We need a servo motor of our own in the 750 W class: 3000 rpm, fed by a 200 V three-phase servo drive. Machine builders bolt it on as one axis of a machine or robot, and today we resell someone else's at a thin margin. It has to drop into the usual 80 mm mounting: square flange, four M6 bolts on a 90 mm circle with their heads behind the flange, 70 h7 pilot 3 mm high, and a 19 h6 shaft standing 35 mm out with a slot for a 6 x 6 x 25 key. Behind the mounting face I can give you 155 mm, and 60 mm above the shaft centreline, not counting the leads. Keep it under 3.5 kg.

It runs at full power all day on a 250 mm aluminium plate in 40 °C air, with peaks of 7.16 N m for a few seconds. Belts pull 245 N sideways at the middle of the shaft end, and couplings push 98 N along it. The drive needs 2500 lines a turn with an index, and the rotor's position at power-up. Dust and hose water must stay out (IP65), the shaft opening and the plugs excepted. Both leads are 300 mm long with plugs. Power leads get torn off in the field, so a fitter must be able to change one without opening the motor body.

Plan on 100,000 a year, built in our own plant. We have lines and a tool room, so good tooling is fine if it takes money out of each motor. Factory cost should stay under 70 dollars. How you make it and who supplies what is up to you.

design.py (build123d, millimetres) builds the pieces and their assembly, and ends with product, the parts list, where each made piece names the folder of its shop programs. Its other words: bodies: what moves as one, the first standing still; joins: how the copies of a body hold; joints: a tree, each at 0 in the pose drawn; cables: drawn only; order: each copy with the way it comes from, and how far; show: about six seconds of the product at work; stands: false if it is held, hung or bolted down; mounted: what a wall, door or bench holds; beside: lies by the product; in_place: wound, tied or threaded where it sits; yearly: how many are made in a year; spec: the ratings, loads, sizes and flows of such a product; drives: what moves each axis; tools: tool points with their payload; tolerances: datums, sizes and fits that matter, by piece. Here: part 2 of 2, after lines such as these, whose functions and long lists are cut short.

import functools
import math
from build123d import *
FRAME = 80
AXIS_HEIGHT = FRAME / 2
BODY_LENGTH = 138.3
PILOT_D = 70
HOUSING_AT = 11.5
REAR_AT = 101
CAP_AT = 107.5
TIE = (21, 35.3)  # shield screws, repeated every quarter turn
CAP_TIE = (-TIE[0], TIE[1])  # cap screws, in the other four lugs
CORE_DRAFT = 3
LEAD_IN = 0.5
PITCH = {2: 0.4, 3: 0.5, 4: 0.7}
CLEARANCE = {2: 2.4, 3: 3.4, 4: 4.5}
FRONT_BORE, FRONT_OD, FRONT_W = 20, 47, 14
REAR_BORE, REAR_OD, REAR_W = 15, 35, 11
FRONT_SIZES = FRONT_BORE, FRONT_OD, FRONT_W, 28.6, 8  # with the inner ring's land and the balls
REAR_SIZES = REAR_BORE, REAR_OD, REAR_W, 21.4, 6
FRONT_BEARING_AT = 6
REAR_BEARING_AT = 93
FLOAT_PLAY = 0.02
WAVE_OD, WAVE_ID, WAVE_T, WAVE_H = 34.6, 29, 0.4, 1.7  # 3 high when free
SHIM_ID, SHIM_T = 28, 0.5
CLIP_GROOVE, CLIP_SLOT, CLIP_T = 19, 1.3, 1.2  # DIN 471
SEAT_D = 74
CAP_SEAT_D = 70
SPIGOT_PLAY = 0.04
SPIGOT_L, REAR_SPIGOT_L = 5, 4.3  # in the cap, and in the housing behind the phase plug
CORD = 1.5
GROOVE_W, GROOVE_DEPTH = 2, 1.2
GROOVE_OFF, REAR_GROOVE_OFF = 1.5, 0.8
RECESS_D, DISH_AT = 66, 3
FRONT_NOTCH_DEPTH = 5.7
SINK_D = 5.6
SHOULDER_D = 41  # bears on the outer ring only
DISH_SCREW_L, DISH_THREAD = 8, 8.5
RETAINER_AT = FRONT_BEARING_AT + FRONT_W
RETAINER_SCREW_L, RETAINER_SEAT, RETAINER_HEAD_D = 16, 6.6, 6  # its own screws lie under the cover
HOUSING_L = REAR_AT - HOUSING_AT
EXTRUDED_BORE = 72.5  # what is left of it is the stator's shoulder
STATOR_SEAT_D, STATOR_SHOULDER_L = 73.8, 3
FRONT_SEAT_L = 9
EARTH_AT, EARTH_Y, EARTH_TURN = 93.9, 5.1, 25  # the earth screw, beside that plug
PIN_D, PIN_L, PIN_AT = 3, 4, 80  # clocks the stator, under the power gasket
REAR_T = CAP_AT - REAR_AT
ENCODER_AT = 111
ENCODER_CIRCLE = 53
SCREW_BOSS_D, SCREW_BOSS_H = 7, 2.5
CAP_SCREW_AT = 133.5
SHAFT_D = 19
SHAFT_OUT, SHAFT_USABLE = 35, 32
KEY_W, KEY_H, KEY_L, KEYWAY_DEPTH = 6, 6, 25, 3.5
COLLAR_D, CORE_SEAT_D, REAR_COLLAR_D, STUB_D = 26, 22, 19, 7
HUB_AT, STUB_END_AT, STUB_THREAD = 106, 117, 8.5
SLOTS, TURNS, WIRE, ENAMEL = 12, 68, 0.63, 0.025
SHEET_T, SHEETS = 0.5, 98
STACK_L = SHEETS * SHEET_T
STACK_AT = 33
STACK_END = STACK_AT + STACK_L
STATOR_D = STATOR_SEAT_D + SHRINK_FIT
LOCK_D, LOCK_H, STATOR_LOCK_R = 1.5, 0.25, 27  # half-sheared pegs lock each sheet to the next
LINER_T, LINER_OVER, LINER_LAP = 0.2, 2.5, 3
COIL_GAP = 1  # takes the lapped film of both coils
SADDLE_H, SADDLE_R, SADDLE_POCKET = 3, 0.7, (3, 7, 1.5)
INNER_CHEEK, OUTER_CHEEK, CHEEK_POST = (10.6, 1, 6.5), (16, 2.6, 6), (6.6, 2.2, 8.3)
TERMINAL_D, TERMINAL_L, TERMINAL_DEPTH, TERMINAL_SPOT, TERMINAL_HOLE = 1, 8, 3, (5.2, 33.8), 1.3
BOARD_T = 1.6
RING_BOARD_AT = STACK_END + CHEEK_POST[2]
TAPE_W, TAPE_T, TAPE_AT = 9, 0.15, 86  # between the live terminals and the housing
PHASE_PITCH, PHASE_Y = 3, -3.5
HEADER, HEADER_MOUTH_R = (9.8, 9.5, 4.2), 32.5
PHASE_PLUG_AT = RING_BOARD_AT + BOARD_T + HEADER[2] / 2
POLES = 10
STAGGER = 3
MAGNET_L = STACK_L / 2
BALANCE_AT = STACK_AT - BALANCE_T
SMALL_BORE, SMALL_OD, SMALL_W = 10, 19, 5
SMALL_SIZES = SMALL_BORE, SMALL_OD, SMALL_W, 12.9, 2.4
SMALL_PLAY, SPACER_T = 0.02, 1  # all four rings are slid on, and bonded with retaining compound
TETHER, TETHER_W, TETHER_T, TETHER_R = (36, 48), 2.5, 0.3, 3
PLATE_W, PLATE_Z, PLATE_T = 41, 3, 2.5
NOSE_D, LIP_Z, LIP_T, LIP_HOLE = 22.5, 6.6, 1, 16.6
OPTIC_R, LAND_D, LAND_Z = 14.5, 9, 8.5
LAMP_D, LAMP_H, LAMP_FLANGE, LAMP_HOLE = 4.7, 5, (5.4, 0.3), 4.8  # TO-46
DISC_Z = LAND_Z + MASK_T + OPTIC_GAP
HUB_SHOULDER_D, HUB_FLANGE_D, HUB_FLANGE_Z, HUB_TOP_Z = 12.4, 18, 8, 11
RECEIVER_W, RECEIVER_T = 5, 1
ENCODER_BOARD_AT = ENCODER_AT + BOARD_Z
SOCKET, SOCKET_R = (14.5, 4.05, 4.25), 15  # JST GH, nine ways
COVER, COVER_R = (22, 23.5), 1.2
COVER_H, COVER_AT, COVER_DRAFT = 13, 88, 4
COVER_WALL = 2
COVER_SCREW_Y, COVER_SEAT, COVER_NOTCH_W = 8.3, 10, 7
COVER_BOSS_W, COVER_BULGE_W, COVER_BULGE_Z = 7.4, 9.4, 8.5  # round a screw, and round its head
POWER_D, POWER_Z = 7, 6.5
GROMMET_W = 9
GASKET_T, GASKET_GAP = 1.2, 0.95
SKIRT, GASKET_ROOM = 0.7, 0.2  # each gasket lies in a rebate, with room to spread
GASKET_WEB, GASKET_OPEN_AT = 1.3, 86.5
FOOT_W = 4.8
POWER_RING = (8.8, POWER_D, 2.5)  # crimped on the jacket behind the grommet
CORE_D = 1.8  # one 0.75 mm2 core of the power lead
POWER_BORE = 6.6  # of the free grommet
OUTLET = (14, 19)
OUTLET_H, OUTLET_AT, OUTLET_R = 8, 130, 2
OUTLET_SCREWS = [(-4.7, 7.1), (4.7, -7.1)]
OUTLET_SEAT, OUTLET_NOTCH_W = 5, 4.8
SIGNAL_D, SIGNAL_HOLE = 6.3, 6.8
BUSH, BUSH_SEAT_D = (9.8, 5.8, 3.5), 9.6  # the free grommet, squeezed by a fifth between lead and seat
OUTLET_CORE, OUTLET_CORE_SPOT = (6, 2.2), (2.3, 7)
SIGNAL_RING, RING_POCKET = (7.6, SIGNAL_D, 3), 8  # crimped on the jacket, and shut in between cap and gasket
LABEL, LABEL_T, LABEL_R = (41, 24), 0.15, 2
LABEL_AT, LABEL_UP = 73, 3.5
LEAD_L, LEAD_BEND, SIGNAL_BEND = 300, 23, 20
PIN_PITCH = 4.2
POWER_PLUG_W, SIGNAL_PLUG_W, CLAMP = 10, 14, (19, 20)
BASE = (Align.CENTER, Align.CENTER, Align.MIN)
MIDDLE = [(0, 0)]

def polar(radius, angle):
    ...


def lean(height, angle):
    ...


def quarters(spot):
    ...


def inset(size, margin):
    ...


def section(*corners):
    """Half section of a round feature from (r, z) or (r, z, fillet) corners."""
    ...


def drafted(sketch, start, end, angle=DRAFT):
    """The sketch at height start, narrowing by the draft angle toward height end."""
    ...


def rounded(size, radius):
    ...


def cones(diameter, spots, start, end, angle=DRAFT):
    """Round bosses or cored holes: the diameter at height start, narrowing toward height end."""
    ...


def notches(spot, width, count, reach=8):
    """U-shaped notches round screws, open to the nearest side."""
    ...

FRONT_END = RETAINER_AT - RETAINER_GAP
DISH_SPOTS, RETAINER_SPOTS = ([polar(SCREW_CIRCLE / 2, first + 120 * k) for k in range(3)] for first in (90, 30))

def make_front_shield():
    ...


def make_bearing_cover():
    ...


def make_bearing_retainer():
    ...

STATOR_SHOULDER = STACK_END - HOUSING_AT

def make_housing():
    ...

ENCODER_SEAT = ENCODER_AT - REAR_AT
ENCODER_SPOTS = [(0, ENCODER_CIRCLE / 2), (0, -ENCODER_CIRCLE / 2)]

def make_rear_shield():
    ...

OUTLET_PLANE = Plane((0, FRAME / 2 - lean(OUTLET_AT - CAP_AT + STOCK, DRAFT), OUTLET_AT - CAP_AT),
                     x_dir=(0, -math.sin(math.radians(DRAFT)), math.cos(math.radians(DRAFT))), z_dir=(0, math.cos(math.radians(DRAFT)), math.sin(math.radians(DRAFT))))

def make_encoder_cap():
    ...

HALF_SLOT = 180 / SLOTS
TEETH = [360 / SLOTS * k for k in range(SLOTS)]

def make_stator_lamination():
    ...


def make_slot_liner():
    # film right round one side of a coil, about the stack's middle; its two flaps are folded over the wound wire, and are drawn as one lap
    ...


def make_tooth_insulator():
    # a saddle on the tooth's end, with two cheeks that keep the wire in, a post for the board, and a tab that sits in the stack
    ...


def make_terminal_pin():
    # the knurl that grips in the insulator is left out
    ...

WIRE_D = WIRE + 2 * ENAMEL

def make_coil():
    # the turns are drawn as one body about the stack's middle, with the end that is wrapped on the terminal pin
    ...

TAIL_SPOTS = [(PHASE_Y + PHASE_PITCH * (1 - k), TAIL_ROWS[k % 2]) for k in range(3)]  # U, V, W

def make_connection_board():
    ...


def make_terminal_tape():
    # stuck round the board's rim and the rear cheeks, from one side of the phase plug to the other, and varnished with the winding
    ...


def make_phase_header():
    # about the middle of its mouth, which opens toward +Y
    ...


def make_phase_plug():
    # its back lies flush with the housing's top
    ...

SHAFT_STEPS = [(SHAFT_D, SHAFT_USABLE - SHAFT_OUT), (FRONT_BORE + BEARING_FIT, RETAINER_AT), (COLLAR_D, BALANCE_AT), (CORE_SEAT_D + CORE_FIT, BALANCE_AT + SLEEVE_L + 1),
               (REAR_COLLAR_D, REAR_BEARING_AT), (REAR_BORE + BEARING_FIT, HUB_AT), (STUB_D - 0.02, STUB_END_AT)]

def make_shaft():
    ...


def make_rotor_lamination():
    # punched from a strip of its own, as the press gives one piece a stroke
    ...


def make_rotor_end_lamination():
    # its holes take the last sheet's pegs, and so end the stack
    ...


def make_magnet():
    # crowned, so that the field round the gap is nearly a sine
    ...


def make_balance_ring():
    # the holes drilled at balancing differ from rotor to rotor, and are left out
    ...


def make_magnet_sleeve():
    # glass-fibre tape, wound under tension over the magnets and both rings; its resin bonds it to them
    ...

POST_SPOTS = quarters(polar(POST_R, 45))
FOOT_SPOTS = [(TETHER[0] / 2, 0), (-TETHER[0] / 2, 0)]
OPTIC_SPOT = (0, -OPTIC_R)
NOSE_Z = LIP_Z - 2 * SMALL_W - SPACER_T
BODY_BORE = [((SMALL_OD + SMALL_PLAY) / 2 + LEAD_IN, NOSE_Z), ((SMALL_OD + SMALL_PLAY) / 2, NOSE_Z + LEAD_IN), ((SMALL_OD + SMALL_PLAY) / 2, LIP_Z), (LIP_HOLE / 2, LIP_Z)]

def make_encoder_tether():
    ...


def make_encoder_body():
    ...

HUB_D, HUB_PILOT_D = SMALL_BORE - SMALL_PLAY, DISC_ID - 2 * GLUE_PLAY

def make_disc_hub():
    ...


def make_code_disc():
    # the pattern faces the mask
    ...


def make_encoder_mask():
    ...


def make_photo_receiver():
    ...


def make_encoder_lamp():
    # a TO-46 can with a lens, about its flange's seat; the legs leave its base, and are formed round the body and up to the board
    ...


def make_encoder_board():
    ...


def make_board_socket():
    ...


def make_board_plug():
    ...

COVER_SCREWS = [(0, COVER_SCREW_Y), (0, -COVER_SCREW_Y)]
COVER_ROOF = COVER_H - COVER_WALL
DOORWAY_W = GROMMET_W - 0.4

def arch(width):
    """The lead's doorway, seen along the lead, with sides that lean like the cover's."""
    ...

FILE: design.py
def cover_rebate(room=0):
    """Plan of the gasket's place: inside the skirt, round the feet that set its squeeze, and out under the doorway."""
    with BuildSketch() as plan:
        RectangleRounded(*inset(COVER, SKIRT + room), 0.8)
        add(notches(COVER_SCREWS[0], FOOT_W + 2 * room, 2), mode=Mode.SUBTRACT)
        Rectangle(COVER[0] / 2, GROMMET_W + 1 - 2 * room, align=(Align.MAX, Align.CENTER))
    return plan.sketch


def cover_room():
    """What the mould's core forms: the rebate, the room between the screw bosses, and the doorway."""
    with BuildPart() as room:
        for boss, height in ((COVER_BOSS_W, COVER_BULGE_Z), (COVER_BULGE_W, COVER_ROOF)):
            with BuildSketch(mode=Mode.PRIVATE) as plan:
                RectangleRounded(*inset(COVER, COVER_WALL), 1.2)
                add(notches(COVER_SCREWS[0], boss, 2), mode=Mode.SUBTRACT)
                fillet([v for v in plan.vertices() if abs(v.X) < boss / 2 + 0.1 and abs(v.Y) > COVER_SCREW_Y + 1], 1)
            add(drafted(plan.sketch, GASKET_GAP, height, 2))
        with BuildSketch(Plane.YZ):
            add(arch(DOORWAY_W))
        extrude(amount=-COVER[0] / 2)
        extrude(cover_rebate(), GASKET_GAP)
    return room.part


def cover_block():
    return drafted(rounded(COVER, COVER_R), 0, COVER_H, COVER_DRAFT)[0]


@functools.cache
def make_power_cover():
    with BuildPart() as cover:
        add(cover_block())
        fillet(cover.faces().sort_by(Axis.Z)[-1].edges(), 0.25)
        add(cover_room(), mode=Mode.SUBTRACT)
        add(drafted(notches(COVER_SCREWS[0], COVER_NOTCH_W, 2), COVER_H, COVER_SEAT, COVER_DRAFT), mode=Mode.SUBTRACT)
        add(cones(CLEARANCE[3], COVER_SCREWS, COVER_SEAT, 0, 0.5), mode=Mode.SUBTRACT)
    return cover.part


GROMMET_BACK = COVER_BULGE_W / 2 + 0.3


@functools.cache
def make_power_grommet():
    # Z runs along the lead, from the flange's back to the nose in the cover's doorway
    flange, nose = COVER[0] / 2 - COVER_WALL - 0.2 - GROMMET_BACK, COVER[0] / 2 - lean(COVER_ROOF, COVER_DRAFT) - GROMMET_BACK
    with BuildPart() as grommet:
        extrude(arch(GROMMET_W), nose, dir=(0, 0, 1))
        # the flange lies between the cover's wall and its bosses; the crimp ring is sunk in it, and pulls it against the wall
        with BuildSketch():
            with Locations((0, GASKET_GAP)):
                RectangleRounded(GROMMET_W + 5, COVER_ROOF + 1 - GASKET_GAP, 1, align=(Align.CENTER, Align.MIN))
        extrude(amount=flange)
        with Locations((0, POWER_Z)):
            Hole(POWER_BORE / 2)
            Cylinder(POWER_RING[0] / 2, POWER_RING[2], align=BASE, mode=Mode.SUBTRACT)
    return grommet.part


@functools.cache
def make_power_gasket():
    # open over the phase plug and the earth terminal
    length, width = inset(COVER, SKIRT + GASKET_ROOM + GASKET_WEB)
    with BuildSketch() as opening:
        with Locations((length / 2, 0)):
            Rectangle(COVER_AT + length / 2 - GASKET_OPEN_AT, width, align=(Align.MAX, Align.CENTER))
        add(notches(COVER_SCREWS[0], FOOT_W + 2 * (GASKET_ROOM + GASKET_T), 2), mode=Mode.SUBTRACT)
        fillet([v for v in opening.vertices() if abs(v.Y) > width / 2 - 0.1 or v.X < 0], 0.5)
    with BuildPart() as gasket:
        extrude(cover_rebate(GASKET_ROOM), GASKET_T)
        extrude(opening.sketch, GASKET_T, mode=Mode.SUBTRACT)
    return gasket.part


OUTLET_ROOF = OUTLET_H - 2


def outlet_corners(width):
    with BuildSketch() as sketch:
        with Locations(*[(x + math.copysign(width / 2, x), y + math.copysign(width / 2, y)) for x, y in OUTLET_SCREWS]):
            RectangleRounded(2 * width, 2 * width, width / 2)
    return sketch.sketch


def outlet_rebate(room=0):
    """Plan of the gasket's place: inside the skirt, and round the feet that set its squeeze."""
    with BuildSketch() as plan:
        RectangleRounded(*inset(OUTLET, SKIRT + room), OUTLET_R - SKIRT - room)
        add(outlet_corners(FOOT_W - 0.8 + 2 * room), mode=Mode.SUBTRACT)
    return plan.sketch


def outlet_room():
    """What the mould's core forms: the rebate, the grommet's closed seat, two pockets that thin the ends, and the cable's hole."""
    with BuildSketch() as pockets:
        with PolarLocations(0, 2):
            with Locations(OUTLET_CORE_SPOT):
                RectangleRounded(*OUTLET_CORE, 0.8)
    with BuildPart() as room:
        extrude(outlet_rebate(), GASKET_GAP)
        add(cones(BUSH_SEAT_D, MIDDLE, GASKET_GAP, OUTLET_ROOF, 2))
        add(drafted(pockets.sketch, GASKET_GAP, OUTLET_ROOF, 2))
        add(cones(SIGNAL_HOLE, MIDDLE, OUTLET_ROOF, OUTLET_H, CORE_DRAFT))
    return room.part


@functools.cache
def make_encoder_outlet():
    with BuildPart() as outlet:
        add(drafted(rounded(OUTLET, OUTLET_R), 0, OUTLET_H))
        fillet(outlet.faces().sort_by(Axis.Z)[-1].edges(), 1.2)
        add(outlet_room(), mode=Mode.SUBTRACT)
        add(drafted(outlet_corners(OUTLET_NOTCH_W), OUTLET_H, OUTLET_SEAT, 2), mode=Mode.SUBTRACT)
        add(cones(CLEARANCE[2], OUTLET_SCREWS, OUTLET_SEAT, 0, 0.5), mode=Mode.SUBTRACT)
    return outlet.part


@functools.cache
def make_encoder_grommet():
    outside, inside, height = BUSH
    with BuildPart() as grommet:
        revolve(section((inside / 2, 0), (outside / 2, 0), (outside / 2 - lean(height, 2), height, 0.6), (inside / 2, height)), Axis.Z)
    return grommet.part


@functools.cache
def make_encoder_gasket():
    with BuildPart() as gasket:
        extrude(outlet_rebate(GASKET_ROOM), GASKET_T)
        Hole(SIGNAL_D / 2 - 0.15)
    return gasket.part


def make_rating_label():
    with BuildPart() as label:
        extrude(rounded(LABEL, LABEL_R), LABEL_T)
    return label.part


# ---------------------------------------------------------------- standard parts


def make_ring(outside, inside, height):
    with BuildPart() as ring:
        Cylinder(outside / 2, height, align=BASE)
        Hole(inside / 2)
    return ring.part


def make_inner_ring(bore, outside, width, land, ball):
    with BuildPart() as ring:
        Cylinder(land / 2, width, align=BASE)
        Hole(bore / 2)
        chamfer(ring.edges().filter_by(GeomType.CIRCLE).group_by(SortBy.RADIUS)[0], LEAD_IN)
        with Locations((0, 0, width / 2)):
            Torus((bore + outside) / 4, ball / 2 + 0.02, mode=Mode.SUBTRACT)
    return ring.part


def make_outer_ring(bore, outside, width, land, ball):
    # with both seals, and the balls drawn as one ring
    pitch, inside = (bore + outside) / 4, (bore + outside - land) / 2
    with BuildPart() as ring:
        Cylinder(outside / 2, width, align=BASE)
        chamfer(ring.edges().filter_by(GeomType.CIRCLE), LEAD_IN)
        Hole(inside)
        for z in (0.4, width - 1.2):
            revolve(section((land / 2 + 0.15, z), (inside, z), (inside, z + 0.8), (land / 2 + 0.15, z + 0.8)), Axis.Z)
        with Locations((0, 0, width / 2)):
            Torus(pitch, ball / 2)
    return ring.part


def make_o_ring(bore):
    with BuildPart() as ring:
        Torus((bore + CORD) / 2, CORD / 2)
    return ring.part


def make_cap_screw(size, length):
    head, key = {3: (5.5, 2.5), 4: (7, 3)}[size]
    with BuildPart() as screw:
        revolve(section((0, -length), (0.39 * size, -length), (size / 2, 0.12 * size - length), (size / 2, 0), (head / 2, 0), (head / 2, size, 0.12 * size), (0, size)), Axis.Z)
        with BuildSketch(Plane.XY.offset(size)):
            RegularPolygon(key / 2, 6, major_radius=False)
        extrude(amount=-0.55 * size, mode=Mode.SUBTRACT)
    return screw.part


def cross_recess(size, top):
    with BuildPart() as recess:
        with Locations((0, 0, top)):
            Cone(0.15 * size, 0.52 * size, 0.5 * size, align=(Align.CENTER, Align.CENTER, Align.MAX))
        with BuildSketch(Plane.XY.offset(top)):
            Rectangle(2 * size, 0.24 * size)
            Rectangle(0.24 * size, 2 * size)
        extrude(amount=-size, mode=Mode.INTERSECT)
    return recess.part


def make_pan_screw(size, length):
    head, height = {2: (4, 1.6), 2.2: (4.2, 1.8), 3: (5.6, 2.4)}[size]
    with BuildPart() as screw:
        revolve(section((0, -length), (0.39 * size, -length), (size / 2, 0.12 * size - length), (size / 2, 0), (head / 2, 0), (head / 2, height, 0.5 * height), (0, height)), Axis.Z)
        add(cross_recess(size, height), mode=Mode.SUBTRACT)
    return screw.part


def make_countersunk_screw():
    rim, length = SINK_D / 2 - 0.05, DISH_SCREW_L
    with BuildPart() as screw:
        revolve(section((0, -length), (1.15, -length), (1.5, 0.35 - length), (1.5, 1.5 - SINK_D / 2), (rim, -0.05), (rim, 0), (0, 0)), Axis.Z)
        add(cross_recess(3, 0), mode=Mode.SUBTRACT)
    return screw.part


WASHER_OD, WASHER_ID, WASHER_T = 7, 4.1, 1.2  # DIN 7980


def make_spring_washer():
    with BuildPart() as washer:
        Cylinder(WASHER_OD / 2, WASHER_T, align=BASE)
        Hole(WASHER_ID / 2)
        with Locations(Location((WASHER_OD / 2, 0, WASHER_T / 2), (30, 0, 0))):  # the slanting split
            Box(WASHER_OD / 2, 0.25, 4 * WASHER_T, mode=Mode.SUBTRACT)
    return washer.part


def make_spring_pin():
    wall = 0.6  # ISO 8752
    with BuildPart() as pin:
        Cylinder(PIN_D / 2, PIN_L, align=BASE)
        chamfer(pin.edges().filter_by(GeomType.CIRCLE), 0.2)
        Hole(PIN_D / 2 - wall)
        Box(PIN_D, 0.3, PIN_L, align=(Align.MIN, Align.CENTER, Align.MIN), mode=Mode.SUBTRACT)
    return pin.part


def make_wave_washer():
    wave, turns = (WAVE_H - WAVE_T) / 2, [math.radians(10 * k) for k in range(36)]
    rims = [Edge.make_spline([(d / 2 * math.cos(a), d / 2 * math.sin(a), wave + wave * math.cos(3 * a)) for a in turns], periodic=True) for d in (WAVE_ID, WAVE_OD)]
    with BuildPart() as washer:
        extrude(Face.make_surface_from_curves(*rims), amount=WAVE_T, dir=(0, 0, 1))
    return washer.part


def make_circlip():
    inner, back, lug, gap, eye = CLIP_GROOVE / 2, 2.6, 4, 3.6, 2
    across = (gap + lug) / 2
    with BuildPart() as clip:
        with BuildSketch() as flat:
            with Locations((0, 0.2 * back)):
                Circle(inner + 0.8 * back)
            with Locations((-across, -0.6 * inner), (across, -0.6 * inner)):
                Rectangle(lug, inner + lug, align=(Align.CENTER, Align.MAX))
            Circle(inner + lug, mode=Mode.INTERSECT)
            Circle(inner, mode=Mode.SUBTRACT)
            Rectangle(gap, inner + 2 * lug, align=(Align.CENTER, Align.MAX), mode=Mode.SUBTRACT)
            fillet(flat.vertices(), 0.15 * back)
            down = math.sqrt((inner + lug - eye) ** 2 - across**2)
            with Locations((-across, -down), (across, -down)):
                Circle(eye / 2, mode=Mode.SUBTRACT)
        extrude(amount=CLIP_T)
    return clip.part


def make_key():
    with BuildPart() as key:
        with BuildSketch():
            SlotOverall(KEY_L, KEY_W)
        extrude(amount=KEY_H)
        chamfer(key.edges().filter_by(Plane.XY), 0.3)
    return key.part


LUG_OD, LUG_T, LUG_W, LUG_BARREL = 5.5, 0.6, 2.4, 3
LUG_KNEE, LUG_RISE, LUG_L = 3.3, 45, 5.3
LUG_TONGUE = Pos(LUG_KNEE, 0, 0) * Rot(0, -LUG_RISE, 0)


def make_earth_terminal():
    # the teeth under its ring bite through the paint; they are drawn pressed flat
    with BuildPart() as terminal:
        with BuildSketch():
            Circle(LUG_OD / 2)
            Rectangle(LUG_KNEE, LUG_W, align=(Align.MIN, Align.CENTER))
            Circle(1.6, mode=Mode.SUBTRACT)
        extrude(amount=LUG_T)
        with Locations(LUG_TONGUE):
            Box(0.45 * LUG_L, LUG_W, LUG_T, align=(Align.MIN, Align.CENTER, Align.MIN))
        with BuildSketch(Plane(LUG_TONGUE * Plane.YZ.offset(LUG_L).location)):
            with Locations((0, LUG_T / 2)):
                Circle(LUG_BARREL / 2)
                Circle(CORE_D / 2, mode=Mode.SUBTRACT)
        extrude(amount=-0.65 * LUG_L)
    return terminal.part


def make_plug(width, rows, clamp=None):
    """A free plug along Z from its wire end: body, keyed silos and latch, with a screwed cable clamp if it has one."""
    start, body, nose = clamp[1] if clamp else 0, 12, 10
    with BuildPart() as plug:
        with Locations((0, 0, start)):
            Box(width, width, body, align=BASE)
        with BuildSketch(Plane.XY.offset(start + body)) as silos:
            with GridLocations(PIN_PITCH, PIN_PITCH, rows, rows):
                Rectangle(PIN_PITCH - 0.5, PIN_PITCH - 0.5)
            chamfer(silos.vertices().group_by(Axis.Y)[0], 0.9)
            with GridLocations(PIN_PITCH, PIN_PITCH, rows, rows):
                Circle(1, mode=Mode.SUBTRACT)
        extrude(amount=nose)
        with BuildSketch(Plane.YZ):
            with Locations((width / 2, start)):
                Polygon((0, 6), (2, 6), (2, 1), (3.2, 1), (3.2, 16), (2.2, 18), (1, 16), (1, 15), (2, 15), (2, 8), (0, 8), align=None)
        extrude(amount=1.7, both=True)
        if clamp:
            with BuildSketch(Plane.YZ):
                Polygon((-width / 2 + 1, 0), (width / 2 - 1, 0), (width / 2 - 1, 7), (width / 2, 12), (width / 2, start), (-width / 2, start), (-width / 2, 12), (-width / 2 + 1, 7), align=None)
            extrude(amount=clamp[0] / 2, both=True)
            with Locations(*[Pos(side * (clamp[0] / 2 - 3), width / 2 - 1, 3.5) * Rot(-90, 0, 0) for side in (-1, 1)]):
                add(make_pan_screw(2.2, 6.5))
    return plug.part


# ---------------------------------------------------------------- places


def on_axis(x, turn=0, spot=(0, 0), flipped=False):
    """A place x behind the mounting face; a flipped piece has its Z toward the shaft's tip."""
    return Plane.YZ.offset(x).location * Pos(0, AXIS_HEIGHT) * Rot(0, 0, turn) * Pos(*spot) * Rot(0, 180 * flipped, 0)


STACK_MIDDLE = STACK_AT + STACK_L / 2
ON_TOP = Pos(COVER_AT, 0, FRAME)
ON_CAP = on_axis(CAP_AT) * OUTLET_PLANE.location
ON_EARTH = Pos(EARTH_AT, EARTH_Y, FRAME) * Rot(0, 0, 180 + EARTH_TURN)
ON_HEADER = on_axis(PHASE_PLUG_AT, 0, (PHASE_Y, HEADER_MOUTH_R))
ON_BOARD = on_axis(ENCODER_BOARD_AT + BOARD_T)
ON_GROMMET = ON_TOP * Plane((-GROMMET_BACK, 0, 0), x_dir=(0, -1, 0), z_dir=(-1, 0, 0)).location
RING_MIDDLE, REAR_RING_MIDDLE = GROOVE_OFF + GROOVE_W / 2, REAR_GROOVE_OFF + GROOVE_W / 2
SMALL_BEARINGS_AT = [ENCODER_AT + LIP_Z - SMALL_W, ENCODER_AT + NOSE_Z]
UP, DOWN, FORWARD, BACK, AWAY = Vector(0, 0, 1), Vector(0, 0, -1), Vector(-1, 0, 0), Vector(1, 0, 0), Vector(0, 1, 0)


def laid(start, heading, *moves, length=None):
    """(point, heading) along a lead: a number runs straight on, (radius, heading) bends to that heading, and length is made up at the end."""
    way, run = [(Vector(start), heading)], 0
    for move in moves:
        if isinstance(move, tuple):
            radius, turned = move
            angle = math.radians(way[-1][1].get_angle(turned))
            for step in ((way[-1][1] + turned).normalized(), turned):
                way.append((way[-1][0] + (way[-1][1] + step) * radius * math.tan(angle / 4), step))
            run += radius * angle
        else:
            way.append((way[-1][0] + way[-1][1] * move, way[-1][1]))
            run += move
    return way + [(way[-1][0] + way[-1][1] * (length - run), way[-1][1])] if length else way


def bent(radius, *corners):
    """(point, heading) along a core that runs from corner to corner, with bends of that radius."""
    corners = [Vector(corner) for corner in corners]
    headings = [(end - start).normalized() for start, end in zip(corners, corners[1:])]
    way = [(corners[0], headings[0])]
    for corner, before, after in zip(corners[1:], headings, headings[1:]):
        way += laid(corner - before * lean(radius, before.get_angle(after) / 2), before, (radius, after))
    return way + [(corners[-1], headings[-1])]


def plug_place(point, heading):
    return Plane(point, x_dir=UP.cross(heading), z_dir=heading).location


JACKET_IN, FAN_L = COVER[0] / 2 - GROMMET_BACK, 10
JACKET_END = Vector(COVER_AT - COVER[0] / 2 + JACKET_IN, 0, FRAME + POWER_Z)
POWER_LEAD = laid(JACKET_END, FORWARD, JACKET_IN + 2, (LEAD_BEND, AWAY), (LEAD_BEND, DOWN), FRAME + POWER_Z - 2 * LEAD_BEND - POWER_PLUG_W / 2,
                  (LEAD_BEND, AWAY), (LEAD_BEND, BACK), 36, (LEAD_BEND, -AWAY), 6, (LEAD_BEND, FORWARD), length=LEAD_L + JACKET_IN)
SIGNAL_END, SIGNAL_SWING = Vector(OUTLET_AT, 0, FRAME - 5), Vector(*polar(1, 50))
SIGNAL_LEAD = laid(SIGNAL_END, UP, OUTLET_H + 5, (SIGNAL_BEND, SIGNAL_SWING), (SIGNAL_BEND, DOWN), FRAME + OUTLET_H - SIGNAL_BEND - SIGNAL_PLUG_W / 2,
                   (SIGNAL_BEND, SIGNAL_SWING), 29, (SIGNAL_BEND, AWAY), (SIGNAL_BEND, FORWARD), (SIGNAL_BEND, -AWAY), length=LEAD_L + OUTLET_H + 5)
POWER_PLUG = plug_place(POWER_LEAD[-1][0] + FORWARD * FAN_L, FORWARD)
SIGNAL_PLUG = plug_place(*SIGNAL_LEAD[-1])
# The encoder's wires lie in a loop, so that the cap lifts far enough to unlatch the plug
WIRES_D, WIRES_BEND, LOOP_DROP, LOOP_LEAN = 3.2, 9.7, 22, 23
PLUG_BACK = (ON_BOARD * Pos(0, SOCKET_R + SOCKET[1] / 2 + 2.6, SOCKET[2] / 2)).position
LOOP = laid(SIGNAL_END, DOWN, (WIRES_BEND, DOWN.rotate(Axis.Y, -LOOP_LEAN)), (WIRES_BEND, DOWN), LOOP_DROP, (WIRES_BEND, -AWAY), (WIRES_BEND, UP))
LOOP += laid(*LOOP[-1], PLUG_BACK.Z - LOOP[-1][0].Z)[1:]
LOOP_SPAN = PLUG_BACK - LOOP[-1][0]
SIGNAL_WIRES = LOOP[:-1] + laid(*LOOP[-1], (LOOP_SPAN.length / 2, LOOP_SPAN.normalized()), (LOOP_SPAN.length / 2, DOWN))
# Under the power cover the four cores leave the jacket two by two: three to the phase plug, and one to the earth terminal
CORE_BEND, CORE_OFF, CORE_SWERVE, CRIMP_IN = 3 * CORE_D + 0.1, (CORE_D + 0.1) / 2, 4, 1
BARREL = ON_EARTH * LUG_TONGUE * Pos(LUG_L, 0, LUG_T / 2)


def phase_core(side, way):
    """From its side of the jacket's end to its way of the plug."""
    start, y = JACKET_END + side * CORE_OFF, TAIL_SPOTS[way][0]
    return bent(CORE_BEND, start, start + BACK * CORE_SWERVE, (PHASE_PLUG_AT, y, start.Z), (PHASE_PLUG_AT, y, FRAME - CRIMP_IN))


def earth_core():
    start, outward = JACKET_END + (AWAY + DOWN) * CORE_OFF, BARREL.x_axis.direction
    return bent(CORE_BEND, start, BARREL.position + outward * (start.Z - BARREL.position.Z) / outward.Z, BARREL.position - outward * CRIMP_IN)


def crossover(turn):
    """The wire runs on unbroken from one tooth of a pair to the other, which is wound the other way round."""
    place = on_axis(STACK_END + SADDLE_H + WIRE_D, turn + HALF_SLOT, (0, STATOR_LOCK_R))
    return laid((place * Pos(-COIL_GAP, 0, 0)).position, place.x_axis.direction, 2 * COIL_GAP)


CORES = {"red": phase_core(UP + AWAY, 0), "white": phase_core(UP - AWAY, 1), "black": phase_core(DOWN - AWAY, 2), "green": earth_core()}
FANS = {colour: [(POWER_LEAD[-1][0] + Vector(0, y, z) * 1.1, FORWARD), (POWER_PLUG.position + Vector(0, y, z) * PIN_PITCH / 2, FORWARD)] for colour, (y, z) in zip(CORES, quarters((1, 1)))}

if __name__ == "__main__":
    stator_lamination, rotor_lamination, insulator, liner, coil, magnet = make_stator_lamination(), make_rotor_lamination(), make_tooth_insulator(), make_slot_liner(), make_coil(), make_magnet()
    shield_screw, cap_screw, washer, balance_ring = make_cap_screw(4, 16), make_cap_screw(4, 40), make_spring_washer(), make_balance_ring()
    small_screw, retainer_screw, dish_screw, body_ring = make_pan_screw(2, 5), make_pan_screw(3, RETAINER_SCREW_L), make_countersunk_screw(), make_o_ring(SEAT_D - 2 * CORD)
    end_lamination, terminal_pin, small_inner, small_outer = make_rotor_end_lamination(), make_terminal_pin(), make_inner_ring(*SMALL_SIZES), make_outer_ring(*SMALL_SIZES)
    assembly = Compound(children=[
        on_axis(HOUSING_AT) * make_housing(),  # Housing-1
        on_axis(0) * make_front_shield(),  # Front shield-1
        on_axis(REAR_AT) * make_rear_shield(),  # Rear shield-1
        on_axis(CAP_AT) * make_encoder_cap(),  # Encoder cap-1
        on_axis(HOUSING_AT + RING_MIDDLE) * body_ring,  # Body O-ring-1
        on_axis(REAR_AT - REAR_RING_MIDDLE) * body_ring,  # Body O-ring-2
        on_axis(CAP_AT + RING_MIDDLE) * make_o_ring(CAP_SEAT_D - 2 * CORD),  # Cap O-ring-1
        *[on_axis(FRONT_NOTCH_DEPTH, 0, spot, True) * washer for spot in quarters(TIE)],  # Spring washer
        *[on_axis(CAP_AT, 0, spot) * washer for spot in quarters(TIE)],  # Spring washer
        *[on_axis(FRONT_NOTCH_DEPTH - WASHER_T, 0, spot, True) * shield_screw for spot in quarters(TIE)],  # Shield screw
        *[on_axis(CAP_AT + WASHER_T, 0, spot) * shield_screw for spot in quarters(TIE)],  # Shield screw
        *[on_axis(CAP_SCREW_AT, 0, spot) * cap_screw for spot in quarters(CAP_TIE)],  # Cap screw
        Pos(LABEL_AT, -FRAME / 2, AXIS_HEIGHT + LABEL_UP) * Rot(90, 0, 0) * make_rating_label(),  # Rating label-1
        *[on_axis(STACK_AT + SHEET_T * k) * stator_lamination for k in range(SHEETS)],  # Stator lamination
        *[on_axis(STACK_MIDDLE, turn, flipped=side) * liner for side in (False, True) for turn in TEETH],  # Slot liner
        *[on_axis(STACK_AT, turn, flipped=True) * insulator for turn in TEETH],  # Tooth insulator
        *[on_axis(STACK_END, turn) * insulator for turn in TEETH],  # Tooth insulator
        *[on_axis(STACK_END + OUTER_CHEEK[2] - TERMINAL_DEPTH, turn, TERMINAL_SPOT) * terminal_pin for turn in TEETH],  # Terminal pin
        *[on_axis(STACK_MIDDLE, turn) * coil for turn in TEETH],  # Stator coil
        on_axis(RING_BOARD_AT) * make_connection_board(),  # Connection board-1
        on_axis(TAPE_AT) * make_terminal_tape(),  # Terminal tape-1
        ON_HEADER * make_phase_header(),  # Phase header-1
        ON_HEADER * make_phase_plug(),  # Phase plug-1
        ON_TOP * Pos(PIN_AT - COVER_AT, 0, -PIN_L) * make_spring_pin(),  # Stator pin-1
        ON_EARTH * make_earth_terminal(),  # Earth terminal-1
        ON_EARTH * Pos(0, 0, LUG_T) * make_pan_screw(3, 4),  # Earth screw-1
        on_axis(0) * make_shaft(),  # Shaft-1
        *[on_axis(STACK_MIDDLE + way * SHEET_T * k, flipped=way < 0) * rotor_lamination for way in (-1, 1) for k in range(SHEETS // 2 - 1)],  # Rotor lamination
        *[on_axis(STACK_MIDDLE + way * (MAGNET_L - SHEET_T), flipped=way < 0) * end_lamination for way in (-1, 1)],  # Rotor end lamination
        *[on_axis(STACK_AT + MAGNET_L * row, 360 / POLES * k + STAGGER * (row - 0.5)) * magnet for row in range(2) for k in range(POLES)],  # Rotor magnet
        *[on_axis(x) * balance_ring for x in (BALANCE_AT, STACK_END)],  # Balance ring
        on_axis(BALANCE_AT) * make_magnet_sleeve(),  # Magnet sleeve-1
        on_axis(FRONT_BEARING_AT) * make_inner_ring(*FRONT_SIZES),  # Front bearing inner ring-1
        on_axis(FRONT_BEARING_AT) * make_outer_ring(*FRONT_SIZES),  # Front bearing outer ring-1
        on_axis(FRONT_BEARING_AT - CLIP_T) * make_circlip(),  # Circlip-1
        on_axis(RETAINER_AT) * make_bearing_retainer(),  # Bearing retainer-1
        on_axis(DISH_AT) * make_bearing_cover(),  # Bearing cover-1
        *[on_axis(RETAINER_SEAT, 0, spot, True) * retainer_screw for spot in RETAINER_SPOTS],  # Retainer screw
        *[on_axis(DISH_AT, 0, spot, True) * dish_screw for spot in DISH_SPOTS],  # Bearing cover screw
        on_axis(REAR_BEARING_AT) * make_inner_ring(*REAR_SIZES),  # Rear bearing inner ring-1
        on_axis(REAR_BEARING_AT) * make_outer_ring(*REAR_SIZES),  # Rear bearing outer ring-1
        on_axis(REAR_BEARING_AT + REAR_W) * make_wave_washer(),  # Wave washer-1
        on_axis(REAR_BEARING_AT + REAR_W + WAVE_H) * make_ring(WAVE_OD, SHIM_ID, SHIM_T),  # Shim ring-1
        on_axis(ENCODER_AT) * make_encoder_body(),  # Encoder body-1
        on_axis(ENCODER_AT) * make_encoder_tether(),  # Encoder tether-1
        *[on_axis(ENCODER_AT, 0, spot, True) * small_screw for spot in FOOT_SPOTS],  # Tether screw
        *[on_axis(ENCODER_AT + TETHER_T, 0, spot) * make_pan_screw(3, 6) for spot in ENCODER_SPOTS],  # Encoder screw
        *[on_axis(x) * small_inner for x in SMALL_BEARINGS_AT],  # Encoder bearing inner ring
        *[on_axis(x) * small_outer for x in SMALL_BEARINGS_AT],  # Encoder bearing outer ring
        on_axis(SMALL_BEARINGS_AT[0] - SPACER_T) * make_ring(SMALL_OD - 0.1, LIP_HOLE, SPACER_T),  # Bearing spacer-1
        on_axis(ENCODER_AT + PLATE_Z, 0, OPTIC_SPOT) * make_encoder_lamp(),  # Encoder lamp-1
        on_axis(ENCODER_AT + LAND_Z, 0, OPTIC_SPOT) * make_encoder_mask(),  # Encoder mask-1
        on_axis(ENCODER_AT) * make_disc_hub(),  # Disc hub-1
        on_axis(ENCODER_AT + DISC_Z) * make_code_disc(),  # Code disc-1
        on_axis(ENCODER_AT + HUB_TOP_Z) * make_pan_screw(3, 12),  # Hub screw-1
        on_axis(ENCODER_BOARD_AT) * make_encoder_board(),  # Encoder board-1
        on_axis(ENCODER_BOARD_AT - RECEIVER_T, 0, OPTIC_SPOT) * make_photo_receiver(),  # Photo receiver-1
        *[ON_BOARD * Pos(*spot) * small_screw for spot in POST_SPOTS],  # Board screw
        ON_BOARD * Pos(0, SOCKET_R) * make_board_socket(),  # Board socket-1
        ON_BOARD * Pos(0, SOCKET_R + SOCKET[1] / 2, SOCKET[2] / 2) * make_board_plug(),  # Board plug-1
        ON_TOP * make_power_gasket(),  # Power gasket-1
        ON_GROMMET * make_power_grommet(),  # Power grommet-1
        ON_GROMMET * Pos(0, POWER_Z) * make_ring(*POWER_RING),  # Power crimp ring-1
        ON_TOP * make_power_cover(),  # Power cover-1
        *[ON_TOP * Pos(*spot, COVER_SEAT) * make_pan_screw(3, 14) for spot in COVER_SCREWS],  # Cover screw
        ON_CAP * Pos(0, 0, -SIGNAL_RING[2]) * make_ring(*SIGNAL_RING),  # Encoder crimp ring-1
        ON_CAP * make_encoder_gasket(),  # Encoder gasket-1
        ON_CAP * Pos(0, 0, GASKET_GAP) * make_encoder_grommet(),  # Encoder grommet-1
        ON_CAP * make_encoder_outlet(),  # Encoder outlet-1
        *[ON_CAP * Pos(*spot, OUTLET_SEAT) * make_pan_screw(2, 8) for spot in OUTLET_SCREWS],  # Outlet screw
        POWER_PLUG * make_plug(POWER_PLUG_W, 2),  # Power plug-1
        SIGNAL_PLUG * make_plug(SIGNAL_PLUG_W, 3, CLAMP),  # Encoder plug-1

        Pos(BODY_LENGTH + 30, FRAME / 4, 0) * Rot(0, 0, 90) * make_key(),  # Parallel key-1
    ])


def copies(name, count, first=1):
    return [f"{name}-{k}" for k in range(first, first + count)]


def made(folder, material, finish, **more):
    return {"folder": folder, "material": material, "finish": finish, **more}


def bought(name, material, finish, grams, **more):
    return {"bought": name, "material": material, "finish": finish, "grams": grams, **more}


def coated_screw(size, length, coat, grams, finish="zinc steel"):
    """A pan head screw whose thread comes coated."""
    return bought(f"pan head screw ISO 7045 M{size} x {length}, cross recess, with {coat}", "steel", finish, grams,
                  threads=[{"male": True, "d": size, "pitch": PITCH[size], "from": [0, 0, 0], "to": [0, 0, -length]}])


def cable(diameter, finish, way):
    return {"d": diameter, "finish": finish, "through": [["frame", [round(v, 2) for v in point], [round(v, 3) for v in heading]] for point, heading in way]}


def held(datums, *features, more=()):
    """Datum points, and (radius, z, fit, position) for each round face or (radius, z, place) for each flat one; more: faces off the axis."""
    return {"general": "ISO 2768-mK", "datums": [[r, 0, z] for r, z in datums],
            "features": [*({"at": [r, 0, z], **({"size": band[0], "position": band[1], "ra": 0.8} if len(band) > 1 else {"place": band[0]})} for r, z, *band in features), *more]}


def put(names, way, travel):
    return {"put": [names] if isinstance(names, str) else names, "from": list(way), "travel": travel}


STATOR_SHEETS, TERMINALS = copies("Stator lamination", SHEETS), copies("Terminal pin", SLOTS)
ROTOR_STACKS = [[*copies("Rotor lamination", SHEETS // 2 - 1, 1 + row * (SHEETS // 2 - 1)), f"Rotor end lamination-{row + 1}"] for row in range(2)]
ROTOR_SHEETS = ROTOR_STACKS[0] + ROTOR_STACKS[1]
SMALL_INNERS, SMALL_OUTERS = copies("Encoder bearing inner ring", 2), copies("Encoder bearing outer ring", 2)
COILS, MAGNETS, LINERS, INSULATORS = copies("Stator coil", SLOTS), copies("Rotor magnet", 2 * POLES), copies("Slot liner", 2 * SLOTS), copies("Tooth insulator", 2 * SLOTS)
FRONT_BEARING, REAR_BEARING = ([f"{end} bearing {ring} ring-1" for ring in ("inner", "outer")] for end in ("Front", "Rear"))
OUTLET_UP = list(ON_CAP.z_axis.direction)

product = {
    "name": "AC servo motor, 80 mm frame, 750 W",
    "yearly": 100000,
    "pieces": {
        "Housing": made("housing", "aluminium 6061-T6", "black paint"),
        "Front shield": made("front_shield", "aluminium A380", "aluminium", inside="black paint"),  # black paint all over but for the turned faces
        "Rear shield": made("rear_shield", "aluminium A380", "black paint"),
        "Encoder cap": made("encoder_cap", "aluminium A380", "black paint"),
        "Bearing cover": made("bearing_cover", "steel DC01", "#303032 paint"),
        "Bearing retainer": made("bearing_retainer", "structural steel S355", "zinc steel"),
        "Shaft": made("shaft", "steel C45", "bright steel"),
        "Stator lamination": made("stator_lamination", "electrical steel M400-50A", "steel"),
        "Tooth insulator": made("tooth_insulator", "PBT-GF30 V0", "#e6dcc0 plastic"),
        "Connection board": made("connection_board", "FR4", "green plastic"),
        "Rotor lamination": made("rotor_lamination", "electrical steel M400-50A", "steel"),
        "Rotor end lamination": made("rotor_end_lamination", "electrical steel M400-50A", "steel"),
        "Balance ring": made("balance_ring", "brass C260", "brass"),
        "Encoder body": made("encoder_body", "aluminium A380", "aluminium"),
        "Encoder tether": made("encoder_tether", "stainless spring steel 301", "stainless steel", flexible=True),
        "Disc hub": made("disc_hub", "stainless steel 303", "stainless steel"),
        "Encoder board": made("encoder_board", "FR4", "green plastic"),
        "Power cover": made("power_cover", "PBT-GF30 V0", "black plastic"),
        "Power grommet": made("power_grommet", "rubber NBR", "black rubber"),
        "Power gasket": made("power_gasket", "rubber NBR", "black rubber"),
        "Encoder outlet": made("encoder_outlet", "PBT-GF30 V0", "black plastic"),
        "Encoder grommet": made("encoder_grommet", "rubber NBR", "black rubber"),
        "Encoder gasket": made("encoder_gasket", "rubber NBR", "black rubber"),
        "Rating label": made("rating_label", "PET", "white plastic"),
        "Stator coil": bought(f"enamelled copper wire {WIRE} mm, class H, {TURNS} turns wound on the tooth", "copper", "copper", 25),
        "Slot liner": bought(f"slot insulation from the reel, PEN film {LINER_T} mm, class F, creased by the inserter", "PEN film", "white plastic", 0.45),
        "Terminal pin": bought("pointed terminal pin 1 x 8 with a knurled foot, tinned brass", "brass", "tin", 0.05),
        "Terminal tape": bought(f"self-adhesive insulating tape from the reel, PEN film {TAPE_W} x {TAPE_T}, class F, 5 kV", "PEN film", "white plastic", 0.4),
        "Phase header": bought("keyed right-angle header, 3 ways, 3 mm pitch, staggered tails, 600 V 8.5 A, 125 C", "LCP", "black plastic", 0.6),
        "Phase plug": bought("keyed friction-lock crimp plug, 3 ways, 3 mm pitch, 600 V 8.5 A, 125 C", "PA46", "black plastic", 0.6),
        "Rotor magnet": bought("NdFeB N45SH arc magnet 9.3 x 3.7 x 24.5, crowned, nickel plated", "NdFeB", "nickel", 6),
        "Magnet sleeve": bought("glass-fibre banding tape with class F epoxy, wound 0.3 thick and cured", "glass fibre and epoxy", "#c8b878 plastic", 4),
        "Front bearing inner ring": {"bought": "BEARING 6204"},  # 2RS, with C3 clearance for its tight journal
        "Front bearing outer ring": {"bought": "BEARING 6204"},
        "Rear bearing inner ring": {"bought": "BEARING 6202"},  # 2RS, with C3 clearance for its tight journal
        "Rear bearing outer ring": {"bought": "BEARING 6202"},
        "Encoder bearing inner ring": {"bought": "BEARING 6800"},
        "Encoder bearing outer ring": {"bought": "BEARING 6800"},
        "Bearing spacer": bought("bearing shim ring 16.6 x 18.9 x 1, steel", "steel strip, cold rolled", "steel", 0.5),
        "Circlip": bought("shaft circlip DIN 471 20 x 1.2, groove 19 x 1.3", "spring steel", "blackened spring steel", 1.3),
        "Wave washer": bought("wave spring washer for bearing 6202, 34.6 x 29 x 0.4, 60 N", "spring steel", "bright steel", 0.9, flexible=True),
        "Shim ring": bought("bearing shim ring 28 x 34.6 x 0.5, steel", "steel strip, cold rolled", "steel", 1.3),
        "Body O-ring": {"bought": "ORING 71x1.5"},
        "Cap O-ring": {"bought": "ORING 67x1.5"},
        "Spring washer": bought("spring lock washer M4, DIN 7980, square section, 4.1 x 7 x 1.2", "spring steel", "blackened steel", 0.2),
        "Shield screw": {"bought": "ISO4762 M4x16", "finish": "blackened steel"},
        "Cap screw": {"bought": "ISO4762 M4x40", "finish": "blackened steel"},
        "Retainer screw": coated_screw(3, RETAINER_SCREW_L, "thread lock", 1.2),
        "Bearing cover screw": bought(f"countersunk screw ISO 7046 M3 x {DISH_SCREW_L}, cross recess, with thread lock", "steel", "blackened steel", 0.5,
                                      threads=[{"male": True, "d": 3, "pitch": PITCH[3], "from": [0, 0, -2], "to": [0, 0, -DISH_SCREW_L]}]),
        "Earth screw": coated_screw(3, 4, "thread lock", 0.6),
        "Encoder screw": coated_screw(3, 6, "thread lock", 0.7),
        "Hub screw": coated_screw(3, 12, "thread lock", 1),
        "Tether screw": coated_screw(2, 5, "thread lock", 0.25),
        "Board screw": coated_screw(2, 5, "thread lock", 0.25),
        "Cover screw": coated_screw(3, 14, "sealing thread lock", 1, "blackened steel"),  # its hole opens into the housing
        "Outlet screw": coated_screw(2, 8, "thread lock", 0.3, "blackened steel"),
        "Stator pin": bought("slotted spring pin ISO 8752 3 x 4, heavy duty", "spring steel", "blackened steel", 0.13),
        "Power crimp ring": bought("crimp ring for a 7 mm jacket, 8.8 x 2.5 when closed", "brass", "brass", 0.5),
        "Encoder crimp ring": bought("crimp ring for a 6.3 mm jacket, 7.6 x 3 when closed", "brass", "brass", 0.4),
        "Earth terminal": bought("toothed crimp ring terminal M3, bent up 45 degrees, 0.5-1 mm2", "brass, tinned", "tin", 0.25),
        "Code disc": bought("glass code disc 33 x 14 x 1, 2500 lines, index and three commutation tracks", "glass", "clear", 1.8),
        "Encoder mask": bought("glass reticle 7 x 7 x 0.5 for 2500 lines", "glass", "clear", 0.06),
        "Encoder lamp": bought("infrared LED 850 nm 50 mA with collimating lens, TO-46, isolated case, 125 C, formed legs", "steel and glass", "gold", 0.3),
        "Photo receiver": bought("six-channel photodiode array with comparators, 5 V, 125 C, optoQFN32 5 x 5", "epoxy and glass", "black plastic", 0.06),
        "Board socket": bought("JST GH side-entry header SM09B-GHS-TB, 9 ways, 1 A", "PA9T", "white plastic", 0.3),
        "Board plug": bought("JST GH latching plug GHR-09V-S, 9 ways, 1 A", "PBT", "white plastic", 0.2),
        "Power plug": bought("keyed free plug, 4 ways, 4.2 mm pitch, 600 V 9 A", "PA66", "white plastic", 4),
        "Encoder plug": bought("keyed free plug with screwed cable clamp, 9 ways, 4.2 mm pitch", "PA66", "white plastic", 11),
        "Parallel key": bought("parallel key DIN6885 A 6 x 6 x 25, steel C45", "steel C45", "bright steel", 6.7),
    },
    "bodies": {
        "frame": ["Housing-1"],
        "rotor": ["Shaft-1", *ROTOR_SHEETS, *MAGNETS, *copies("Balance ring", 2), "Magnet sleeve-1", FRONT_BEARING[0], REAR_BEARING[0], *SMALL_INNERS, "Circlip-1", "Disc hub-1", "Code disc-1", "Hub screw-1"],
    },
    "joins": [
        # Pegs lock the sheets into stacks. The housing is shrunk on the stator's with retaining compound; the shrink alone holds at the rated load's heat
        *[[sheet, "Housing-1", "press"] for sheet in STATOR_SHEETS],
        ["Stator pin-1", "Housing-1", "press"],
        *[[pin, insulator, "press"] for pin, insulator in zip(TERMINALS, INSULATORS[SLOTS:])],
        *[[pin, other, "solder"] for pin, coil in zip(TERMINALS, COILS) for other in (coil, "Connection board-1")],
        ["Phase header-1", "Connection board-1", "solder"],
        ["Terminal tape-1", "Connection board-1", "glue"],  # its thermosetting adhesive cures with the varnish
        ["Phase plug-1", "Phase header-1", "press"],  # held by its friction lock and its contacts
        *[[piece, COILS[k % SLOTS], "glue"] for pieces in (LINERS, INSULATORS) for k, piece in enumerate(pieces)],  # trapped by the wire and set in varnish
        *[[sheet, "Shaft-1", "press"] for sheet in ROTOR_SHEETS],
        *[[magnet, f"Balance ring-{k // POLES + 1}", "glue"] for k, magnet in enumerate(MAGNETS)],  # the bond that carries the torque is the one to the core
        *[[ring, "Shaft-1", "press"] for ring in (*copies("Balance ring", 2), FRONT_BEARING[0], REAR_BEARING[0])],
        *[["Magnet sleeve-1", ring, "glue"] for ring in copies("Balance ring", 2)],
        ["Circlip-1", "Shaft-1", "snap"],
        *[[ring, "Disc hub-1", "glue"] for ring in SMALL_INNERS],
        *[[ring, "Encoder body-1", "glue"] for ring in SMALL_OUTERS],
        ["Code disc-1", "Disc hub-1", "glue"],
        ["Encoder lamp-1", "Encoder body-1", "glue"],
        ["Encoder lamp-1", "Encoder board-1", "solder"],
        ["Photo receiver-1", "Encoder board-1", "solder"],
        ["Encoder mask-1", "Encoder body-1", "glue"],
        ["Board socket-1", "Encoder board-1", "solder"],
        ["Board plug-1", "Board socket-1", "press"],  # held by its latch and its contacts
        ["Rating label-1", "Housing-1", "glue"],
    ],
    "joints": [{"name": "shaft", "type": "hinge", "on": "frame", "moves": "rotor", "at": [0, 0, AXIS_HEIGHT], "axis": [1, 0, 0]}],
    # Warm, the winding gives 0.5 N m/A, and 7.3 N m at its peak of 15.3 A; 3000 rpm rated, 5000 rpm top.
    "drives": [{"joint": "shaft", "by": [COILS[0], MAGNETS[0]], "rated": 2.39, "peak": 7.16, "speed": 18000, "brake": False}],
    "tools": [{"on": "Shaft-1", "at": [-SHAFT_OUT / 2, 0, AXIS_HEIGHT], "payload_kg": 25}],  # the permitted radial load of 245 N
    # Power: three phases of 200 V, 5.1 A rated and 15.3 A for seconds, from the servo drive by the power plug and three 0.75 mm2 cores
    #   to the phase plug and the connection board, which joins the six pairs of coils in star; the green core earths the housing.
    # Encoder: 5 V, 0.2 A from the drive by the encoder plug and the shielded lead to the board's socket; the board feeds lamp and
    #   receiver, and sends A, B and Z back on three pairs. There is no brake or fan; fuses, overload trip and stop circuit are in the drive.
    "cables": [
        cable(POWER_D, "black rubber", POWER_LEAD),
        *[cable(CORE_D, f"{colour} plastic", way) for ways in (CORES, FANS) for colour, way in ways.items()],
        *[cable(WIRE_D, "copper", crossover(turn)) for turn in TEETH[::2]],
        cable(SIGNAL_D, "black rubber", SIGNAL_LEAD),
        cable(WIRES_D, "grey plastic", SIGNAL_WIRES),  # eight wires and the drain as one bundle
    ],
    # The dies stack and lock the sheets; each lead brings its crimp ring, grommet, gasket and terminals threaded on
    "order": [
        {"group": "ring board", "steps": [{"put": ["Connection board-1"]}, put("Phase header-1", BACK, 10)]},
        {"group": "stator", "steps": [
            {"put": STATOR_SHEETS[:1]},
            *[put(sheet, BACK, 5) for sheet in STATOR_SHEETS[1:]],
            put(LINERS[:SLOTS], BACK, 60),
            put(LINERS[SLOTS:], BACK, 60),
            put(INSULATORS[:SLOTS], FORWARD, 10),
            put(INSULATORS[SLOTS:], BACK, 10),
            put(TERMINALS, BACK, 10),
            {"put": COILS, "in_place": "wound"},  # on the opened chain, which is then rolled up round a mandrel
            put("@ring board", BACK, 10),
            {"put": ["Terminal tape-1"], "in_place": "wound"},
        ]},
        *[{"group": f"rotor stack {row + 1}", "steps": [{"put": stack[:1]}, *[put(sheet, way, 5) for sheet in stack[1:]]]} for row, (stack, way) in enumerate(zip(ROTOR_STACKS, (FORWARD, BACK)))],
        {"group": "rotor", "steps": [
            {"put": ["Shaft-1"]},
            put("Balance ring-1", BACK, 95),
            put("@rotor stack 1", BACK, 95),
            put(MAGNETS[:POLES], BACK, 95),
            put("@rotor stack 2", BACK, 65),
            put(MAGNETS[POLES:], BACK, 65),
            put("Balance ring-2", BACK, 40),
            {"put": ["Magnet sleeve-1"], "in_place": "wound"},
            put(REAR_BEARING, BACK, 30),
            put("Bearing retainer-1", FORWARD, 60),
            put(FRONT_BEARING, FORWARD, 60),
            put("Circlip-1", FORWARD, 45),
            put("Front shield-1", FORWARD, 60),
            put(copies("Retainer screw", 3), FORWARD, 25),
            put("Bearing cover-1", FORWARD, 45),
            put(copies("Bearing cover screw", 3), FORWARD, 15),
            put("Body O-ring-1", BACK, 110),
        ]},
        {"group": "rear end", "steps": [
            {"put": ["Rear shield-1"]},
            put("Body O-ring-2", FORWARD, 10),
            put("Cap O-ring-1", BACK, 10),
            put("Shim ring-1", FORWARD, 20),
            put("Wave washer-1", FORWARD, 20),
        ]},
        {"group": "read head", "steps": [{"put": ["Encoder board-1"]}, put("Photo receiver-1", FORWARD, 5), put("Board socket-1", BACK, 5)]},
        {"group": "encoder", "steps": [
            {"put": ["Encoder body-1"]},
            put("Encoder lamp-1", FORWARD, 20),
            put("Encoder mask-1", BACK, 10),
            put([SMALL_INNERS[0], SMALL_OUTERS[0]], FORWARD, 15),
            put("Disc hub-1", BACK, 20),
            put("Bearing spacer-1", FORWARD, 10),
            put([SMALL_INNERS[1], SMALL_OUTERS[1]], FORWARD, 10),  # a 10 N weight on its inner ring preloads the pair while the compound cures
            put("Code disc-1", BACK, 10),  # turned under a camera and pushed true to its tracks within 0.005, before the glue is cured
            put("@read head", BACK, 10),
            put(copies("Board screw", 4), BACK, 10),
            put("Encoder tether-1", FORWARD, 10),
            put(copies("Tether screw", 2), FORWARD, 10),
        ]},
        {"group": "power gland", "steps": [{"put": ["Power grommet-1"]}, put("Power crimp ring-1", BACK, 5)]},
        {"group": "cap", "steps": [
            {"put": ["Encoder cap-1"]},
            *[put(name, OUTLET_UP, 15) for name in ("Encoder crimp ring-1", "Encoder gasket-1", "Encoder grommet-1", "Encoder outlet-1", copies("Outlet screw", 2))],
        ]},
        {"put": ["Housing-1"]},
        put("@stator", FORWARD, 95),
        *[put(name, UP, 20) for name in ("Stator pin-1", "Phase plug-1", "Earth terminal-1", "Earth screw-1", "Power gasket-1", "@power gland", "Power cover-1", copies("Cover screw", 2))],
        put("@rear end", BACK, 15),
        put(copies("Spring washer", 4, 5), BACK, 10),
        put(copies("Shield screw", 4, 5), BACK, 25),
        put("@rotor", FORWARD, 120),
        put(copies("Spring washer", 4), FORWARD, 10),
        put(copies("Shield screw", 4), FORWARD, 25),
        put("@encoder", BACK, 20),
        put("Hub screw-1", BACK, 15),
        put(copies("Encoder screw", 2), BACK, 25),
        put("Board plug-1", UP, 8),
        put("@cap", BACK, 35),
        put(copies("Cap screw", 4), BACK, 45),
        put("Rating label-1", -AWAY, 5),
        put("Power plug-1", AWAY, 20),  # both plugs are crimped to their leads
        put(["Encoder plug-1", "Parallel key-1"], UP, 20),
    ],
    "show": [
        {"move": {"shaft": 180}, "seconds": 1},
        {"move": {"shaft": 90}, "seconds": 0.7},
        {"move": {"shaft": 1530}, "seconds": 2.8, "steady": True},
        {"move": {"shaft": 0}, "seconds": 1.5},
    ],
    "tolerances": {
        "Front shield": held([(FRAME / 2 - 2, 0), (PILOT_D / 2, -1)], (PILOT_D / 2, -1, "h7", 0.03), (FRONT_OD / 2, HOUSING_AT, "JS6", 0.03),
                             ((SEAT_D - SPIGOT_PLAY) / 2, FRONT_END - 2, "js7", 0.02), (SEAT_D / 2 - GROOVE_DEPTH, HOUSING_AT + RING_MIDDLE, "js9", 0.05),
                             (SHOULDER_D / 2 + 1, FRONT_BEARING_AT, 0.03), (FRONT_OD / 2 + 1.5, FRONT_END, 0.03)),
        "Housing": held([(FRAME / 2 - 1, 0), (STATOR_SEAT_D / 2, HOUSING_L / 2)], (STATOR_SEAT_D / 2, HOUSING_L / 2, "H7", 0.02), (SEAT_D / 2, FRONT_SEAT_L / 2, "H7", 0.02),
                        (SEAT_D / 2, HOUSING_L - 3, "H7", 0.03), (EXTRUDED_BORE / 2 + 0.3, STATOR_SHOULDER, 0.05), (FRAME / 2 - 1, HOUSING_L, 0.04)),
        "Rear shield": held([(FRAME / 2 - 1, 0), ((SEAT_D - SPIGOT_PLAY) / 2, 1 - REAR_SPIGOT_L)], ((SEAT_D - SPIGOT_PLAY) / 2, 1 - REAR_SPIGOT_L, "js7", 0.03), ((REAR_OD + FLOAT_PLAY) / 2, 0, "JS6", 0.025),
                            (SEAT_D / 2 - GROOVE_DEPTH, -REAR_RING_MIDDLE, "js9", 0.05), ((CAP_SEAT_D - SPIGOT_PLAY) / 2, REAR_T + 4, "js7", 0.05),
                            (CAP_SEAT_D / 2 - GROOVE_DEPTH, REAR_T + RING_MIDDLE, "js9", 0.05), more=[{"at": [SCREW_BOSS_D / 3, ENCODER_CIRCLE / 2, ENCODER_SEAT], "place": 0.04}]),
        "Encoder cap": held([(FRAME / 2 - 1, 0), (CAP_SEAT_D / 2, 3)], (CAP_SEAT_D / 2, 3, "H8", 0.05)),
        "Shaft": held([(COLLAR_D / 2 - 1, RETAINER_AT), (SHAFT_STEPS[1][0] / 2, HOUSING_AT)], (SHAFT_D / 2, -SHAFT_OUT / 2, "h6", 0.02), (SHAFT_STEPS[1][0] / 2, HOUSING_AT, "js5", 0.01),
                      (SHAFT_STEPS[3][0] / 2, STACK_MIDDLE, "js6", 0.02), (SHAFT_STEPS[5][0] / 2, REAR_AT, "js5", 0.01), (SHAFT_STEPS[6][0] / 2, HUB_AT + 3, "js5", 0.01), (REAR_BORE / 2 - 2, HUB_AT, 0.04),
                      more=[{"at": [0, KEYWAY_DEPTH / 2 - SHAFT_D / 2, KEY_L - SHAFT_OUT], "size": "JS9"}]),  # the keyway: 5.97 to 6, which is 6 N9
        "Encoder body": held([(LIP_HOLE / 2 + 0.5, LIP_Z), (BODY_BORE[1][0], 0)], (BODY_BORE[1][0], 0, "JS7", 0.02), more=[{"at": [LAMP_HOLE / 2 + 0.7, -OPTIC_R, LAND_Z], "place": 0.02}]),
        "Disc hub": held([(HUB_SHOULDER_D / 2 - 0.5, LIP_Z), (HUB_D / 2, 0)], (HUB_D / 2, 0, "js6", 0.02), (STUB_D / 2, 0, "H7", 0.02), (HUB_FLANGE_D / 2 - 1, DISC_Z, 0.015)),
        "Stator lamination": held([(STATOR_LOCK_R - 2, 0), (STATOR_D / 2, SHEET_T / 2)], more=[{"at": [STATOR_D / 2, 0, SHEET_T / 2], "size": [0, 0.09]}]),
    },
    "stands": False,
    "mounted": ["Front shield-1"],
    "beside": ["Parallel key-1"],
    "spec": {
        "grams": 3000,
        "volts": 200,
        "watts": 750,
        "rpm": 3000,
        "mates": [["Front shield-1", "PCD 90"]],
        "loads": [
            {"on": "Shaft-1", "newtons": 245, "way": [0, 0, -1], "at": [-SHAFT_OUT / 2, 0, AXIS_HEIGHT]},
            {"on": "Shaft-1", "newtons": 98, "way": [1, 0, 0], "at": [-SHAFT_OUT, 0, AXIS_HEIGHT]},
            {"joint": "shaft", "newton_metres": 7.16},
        ],
    },
}
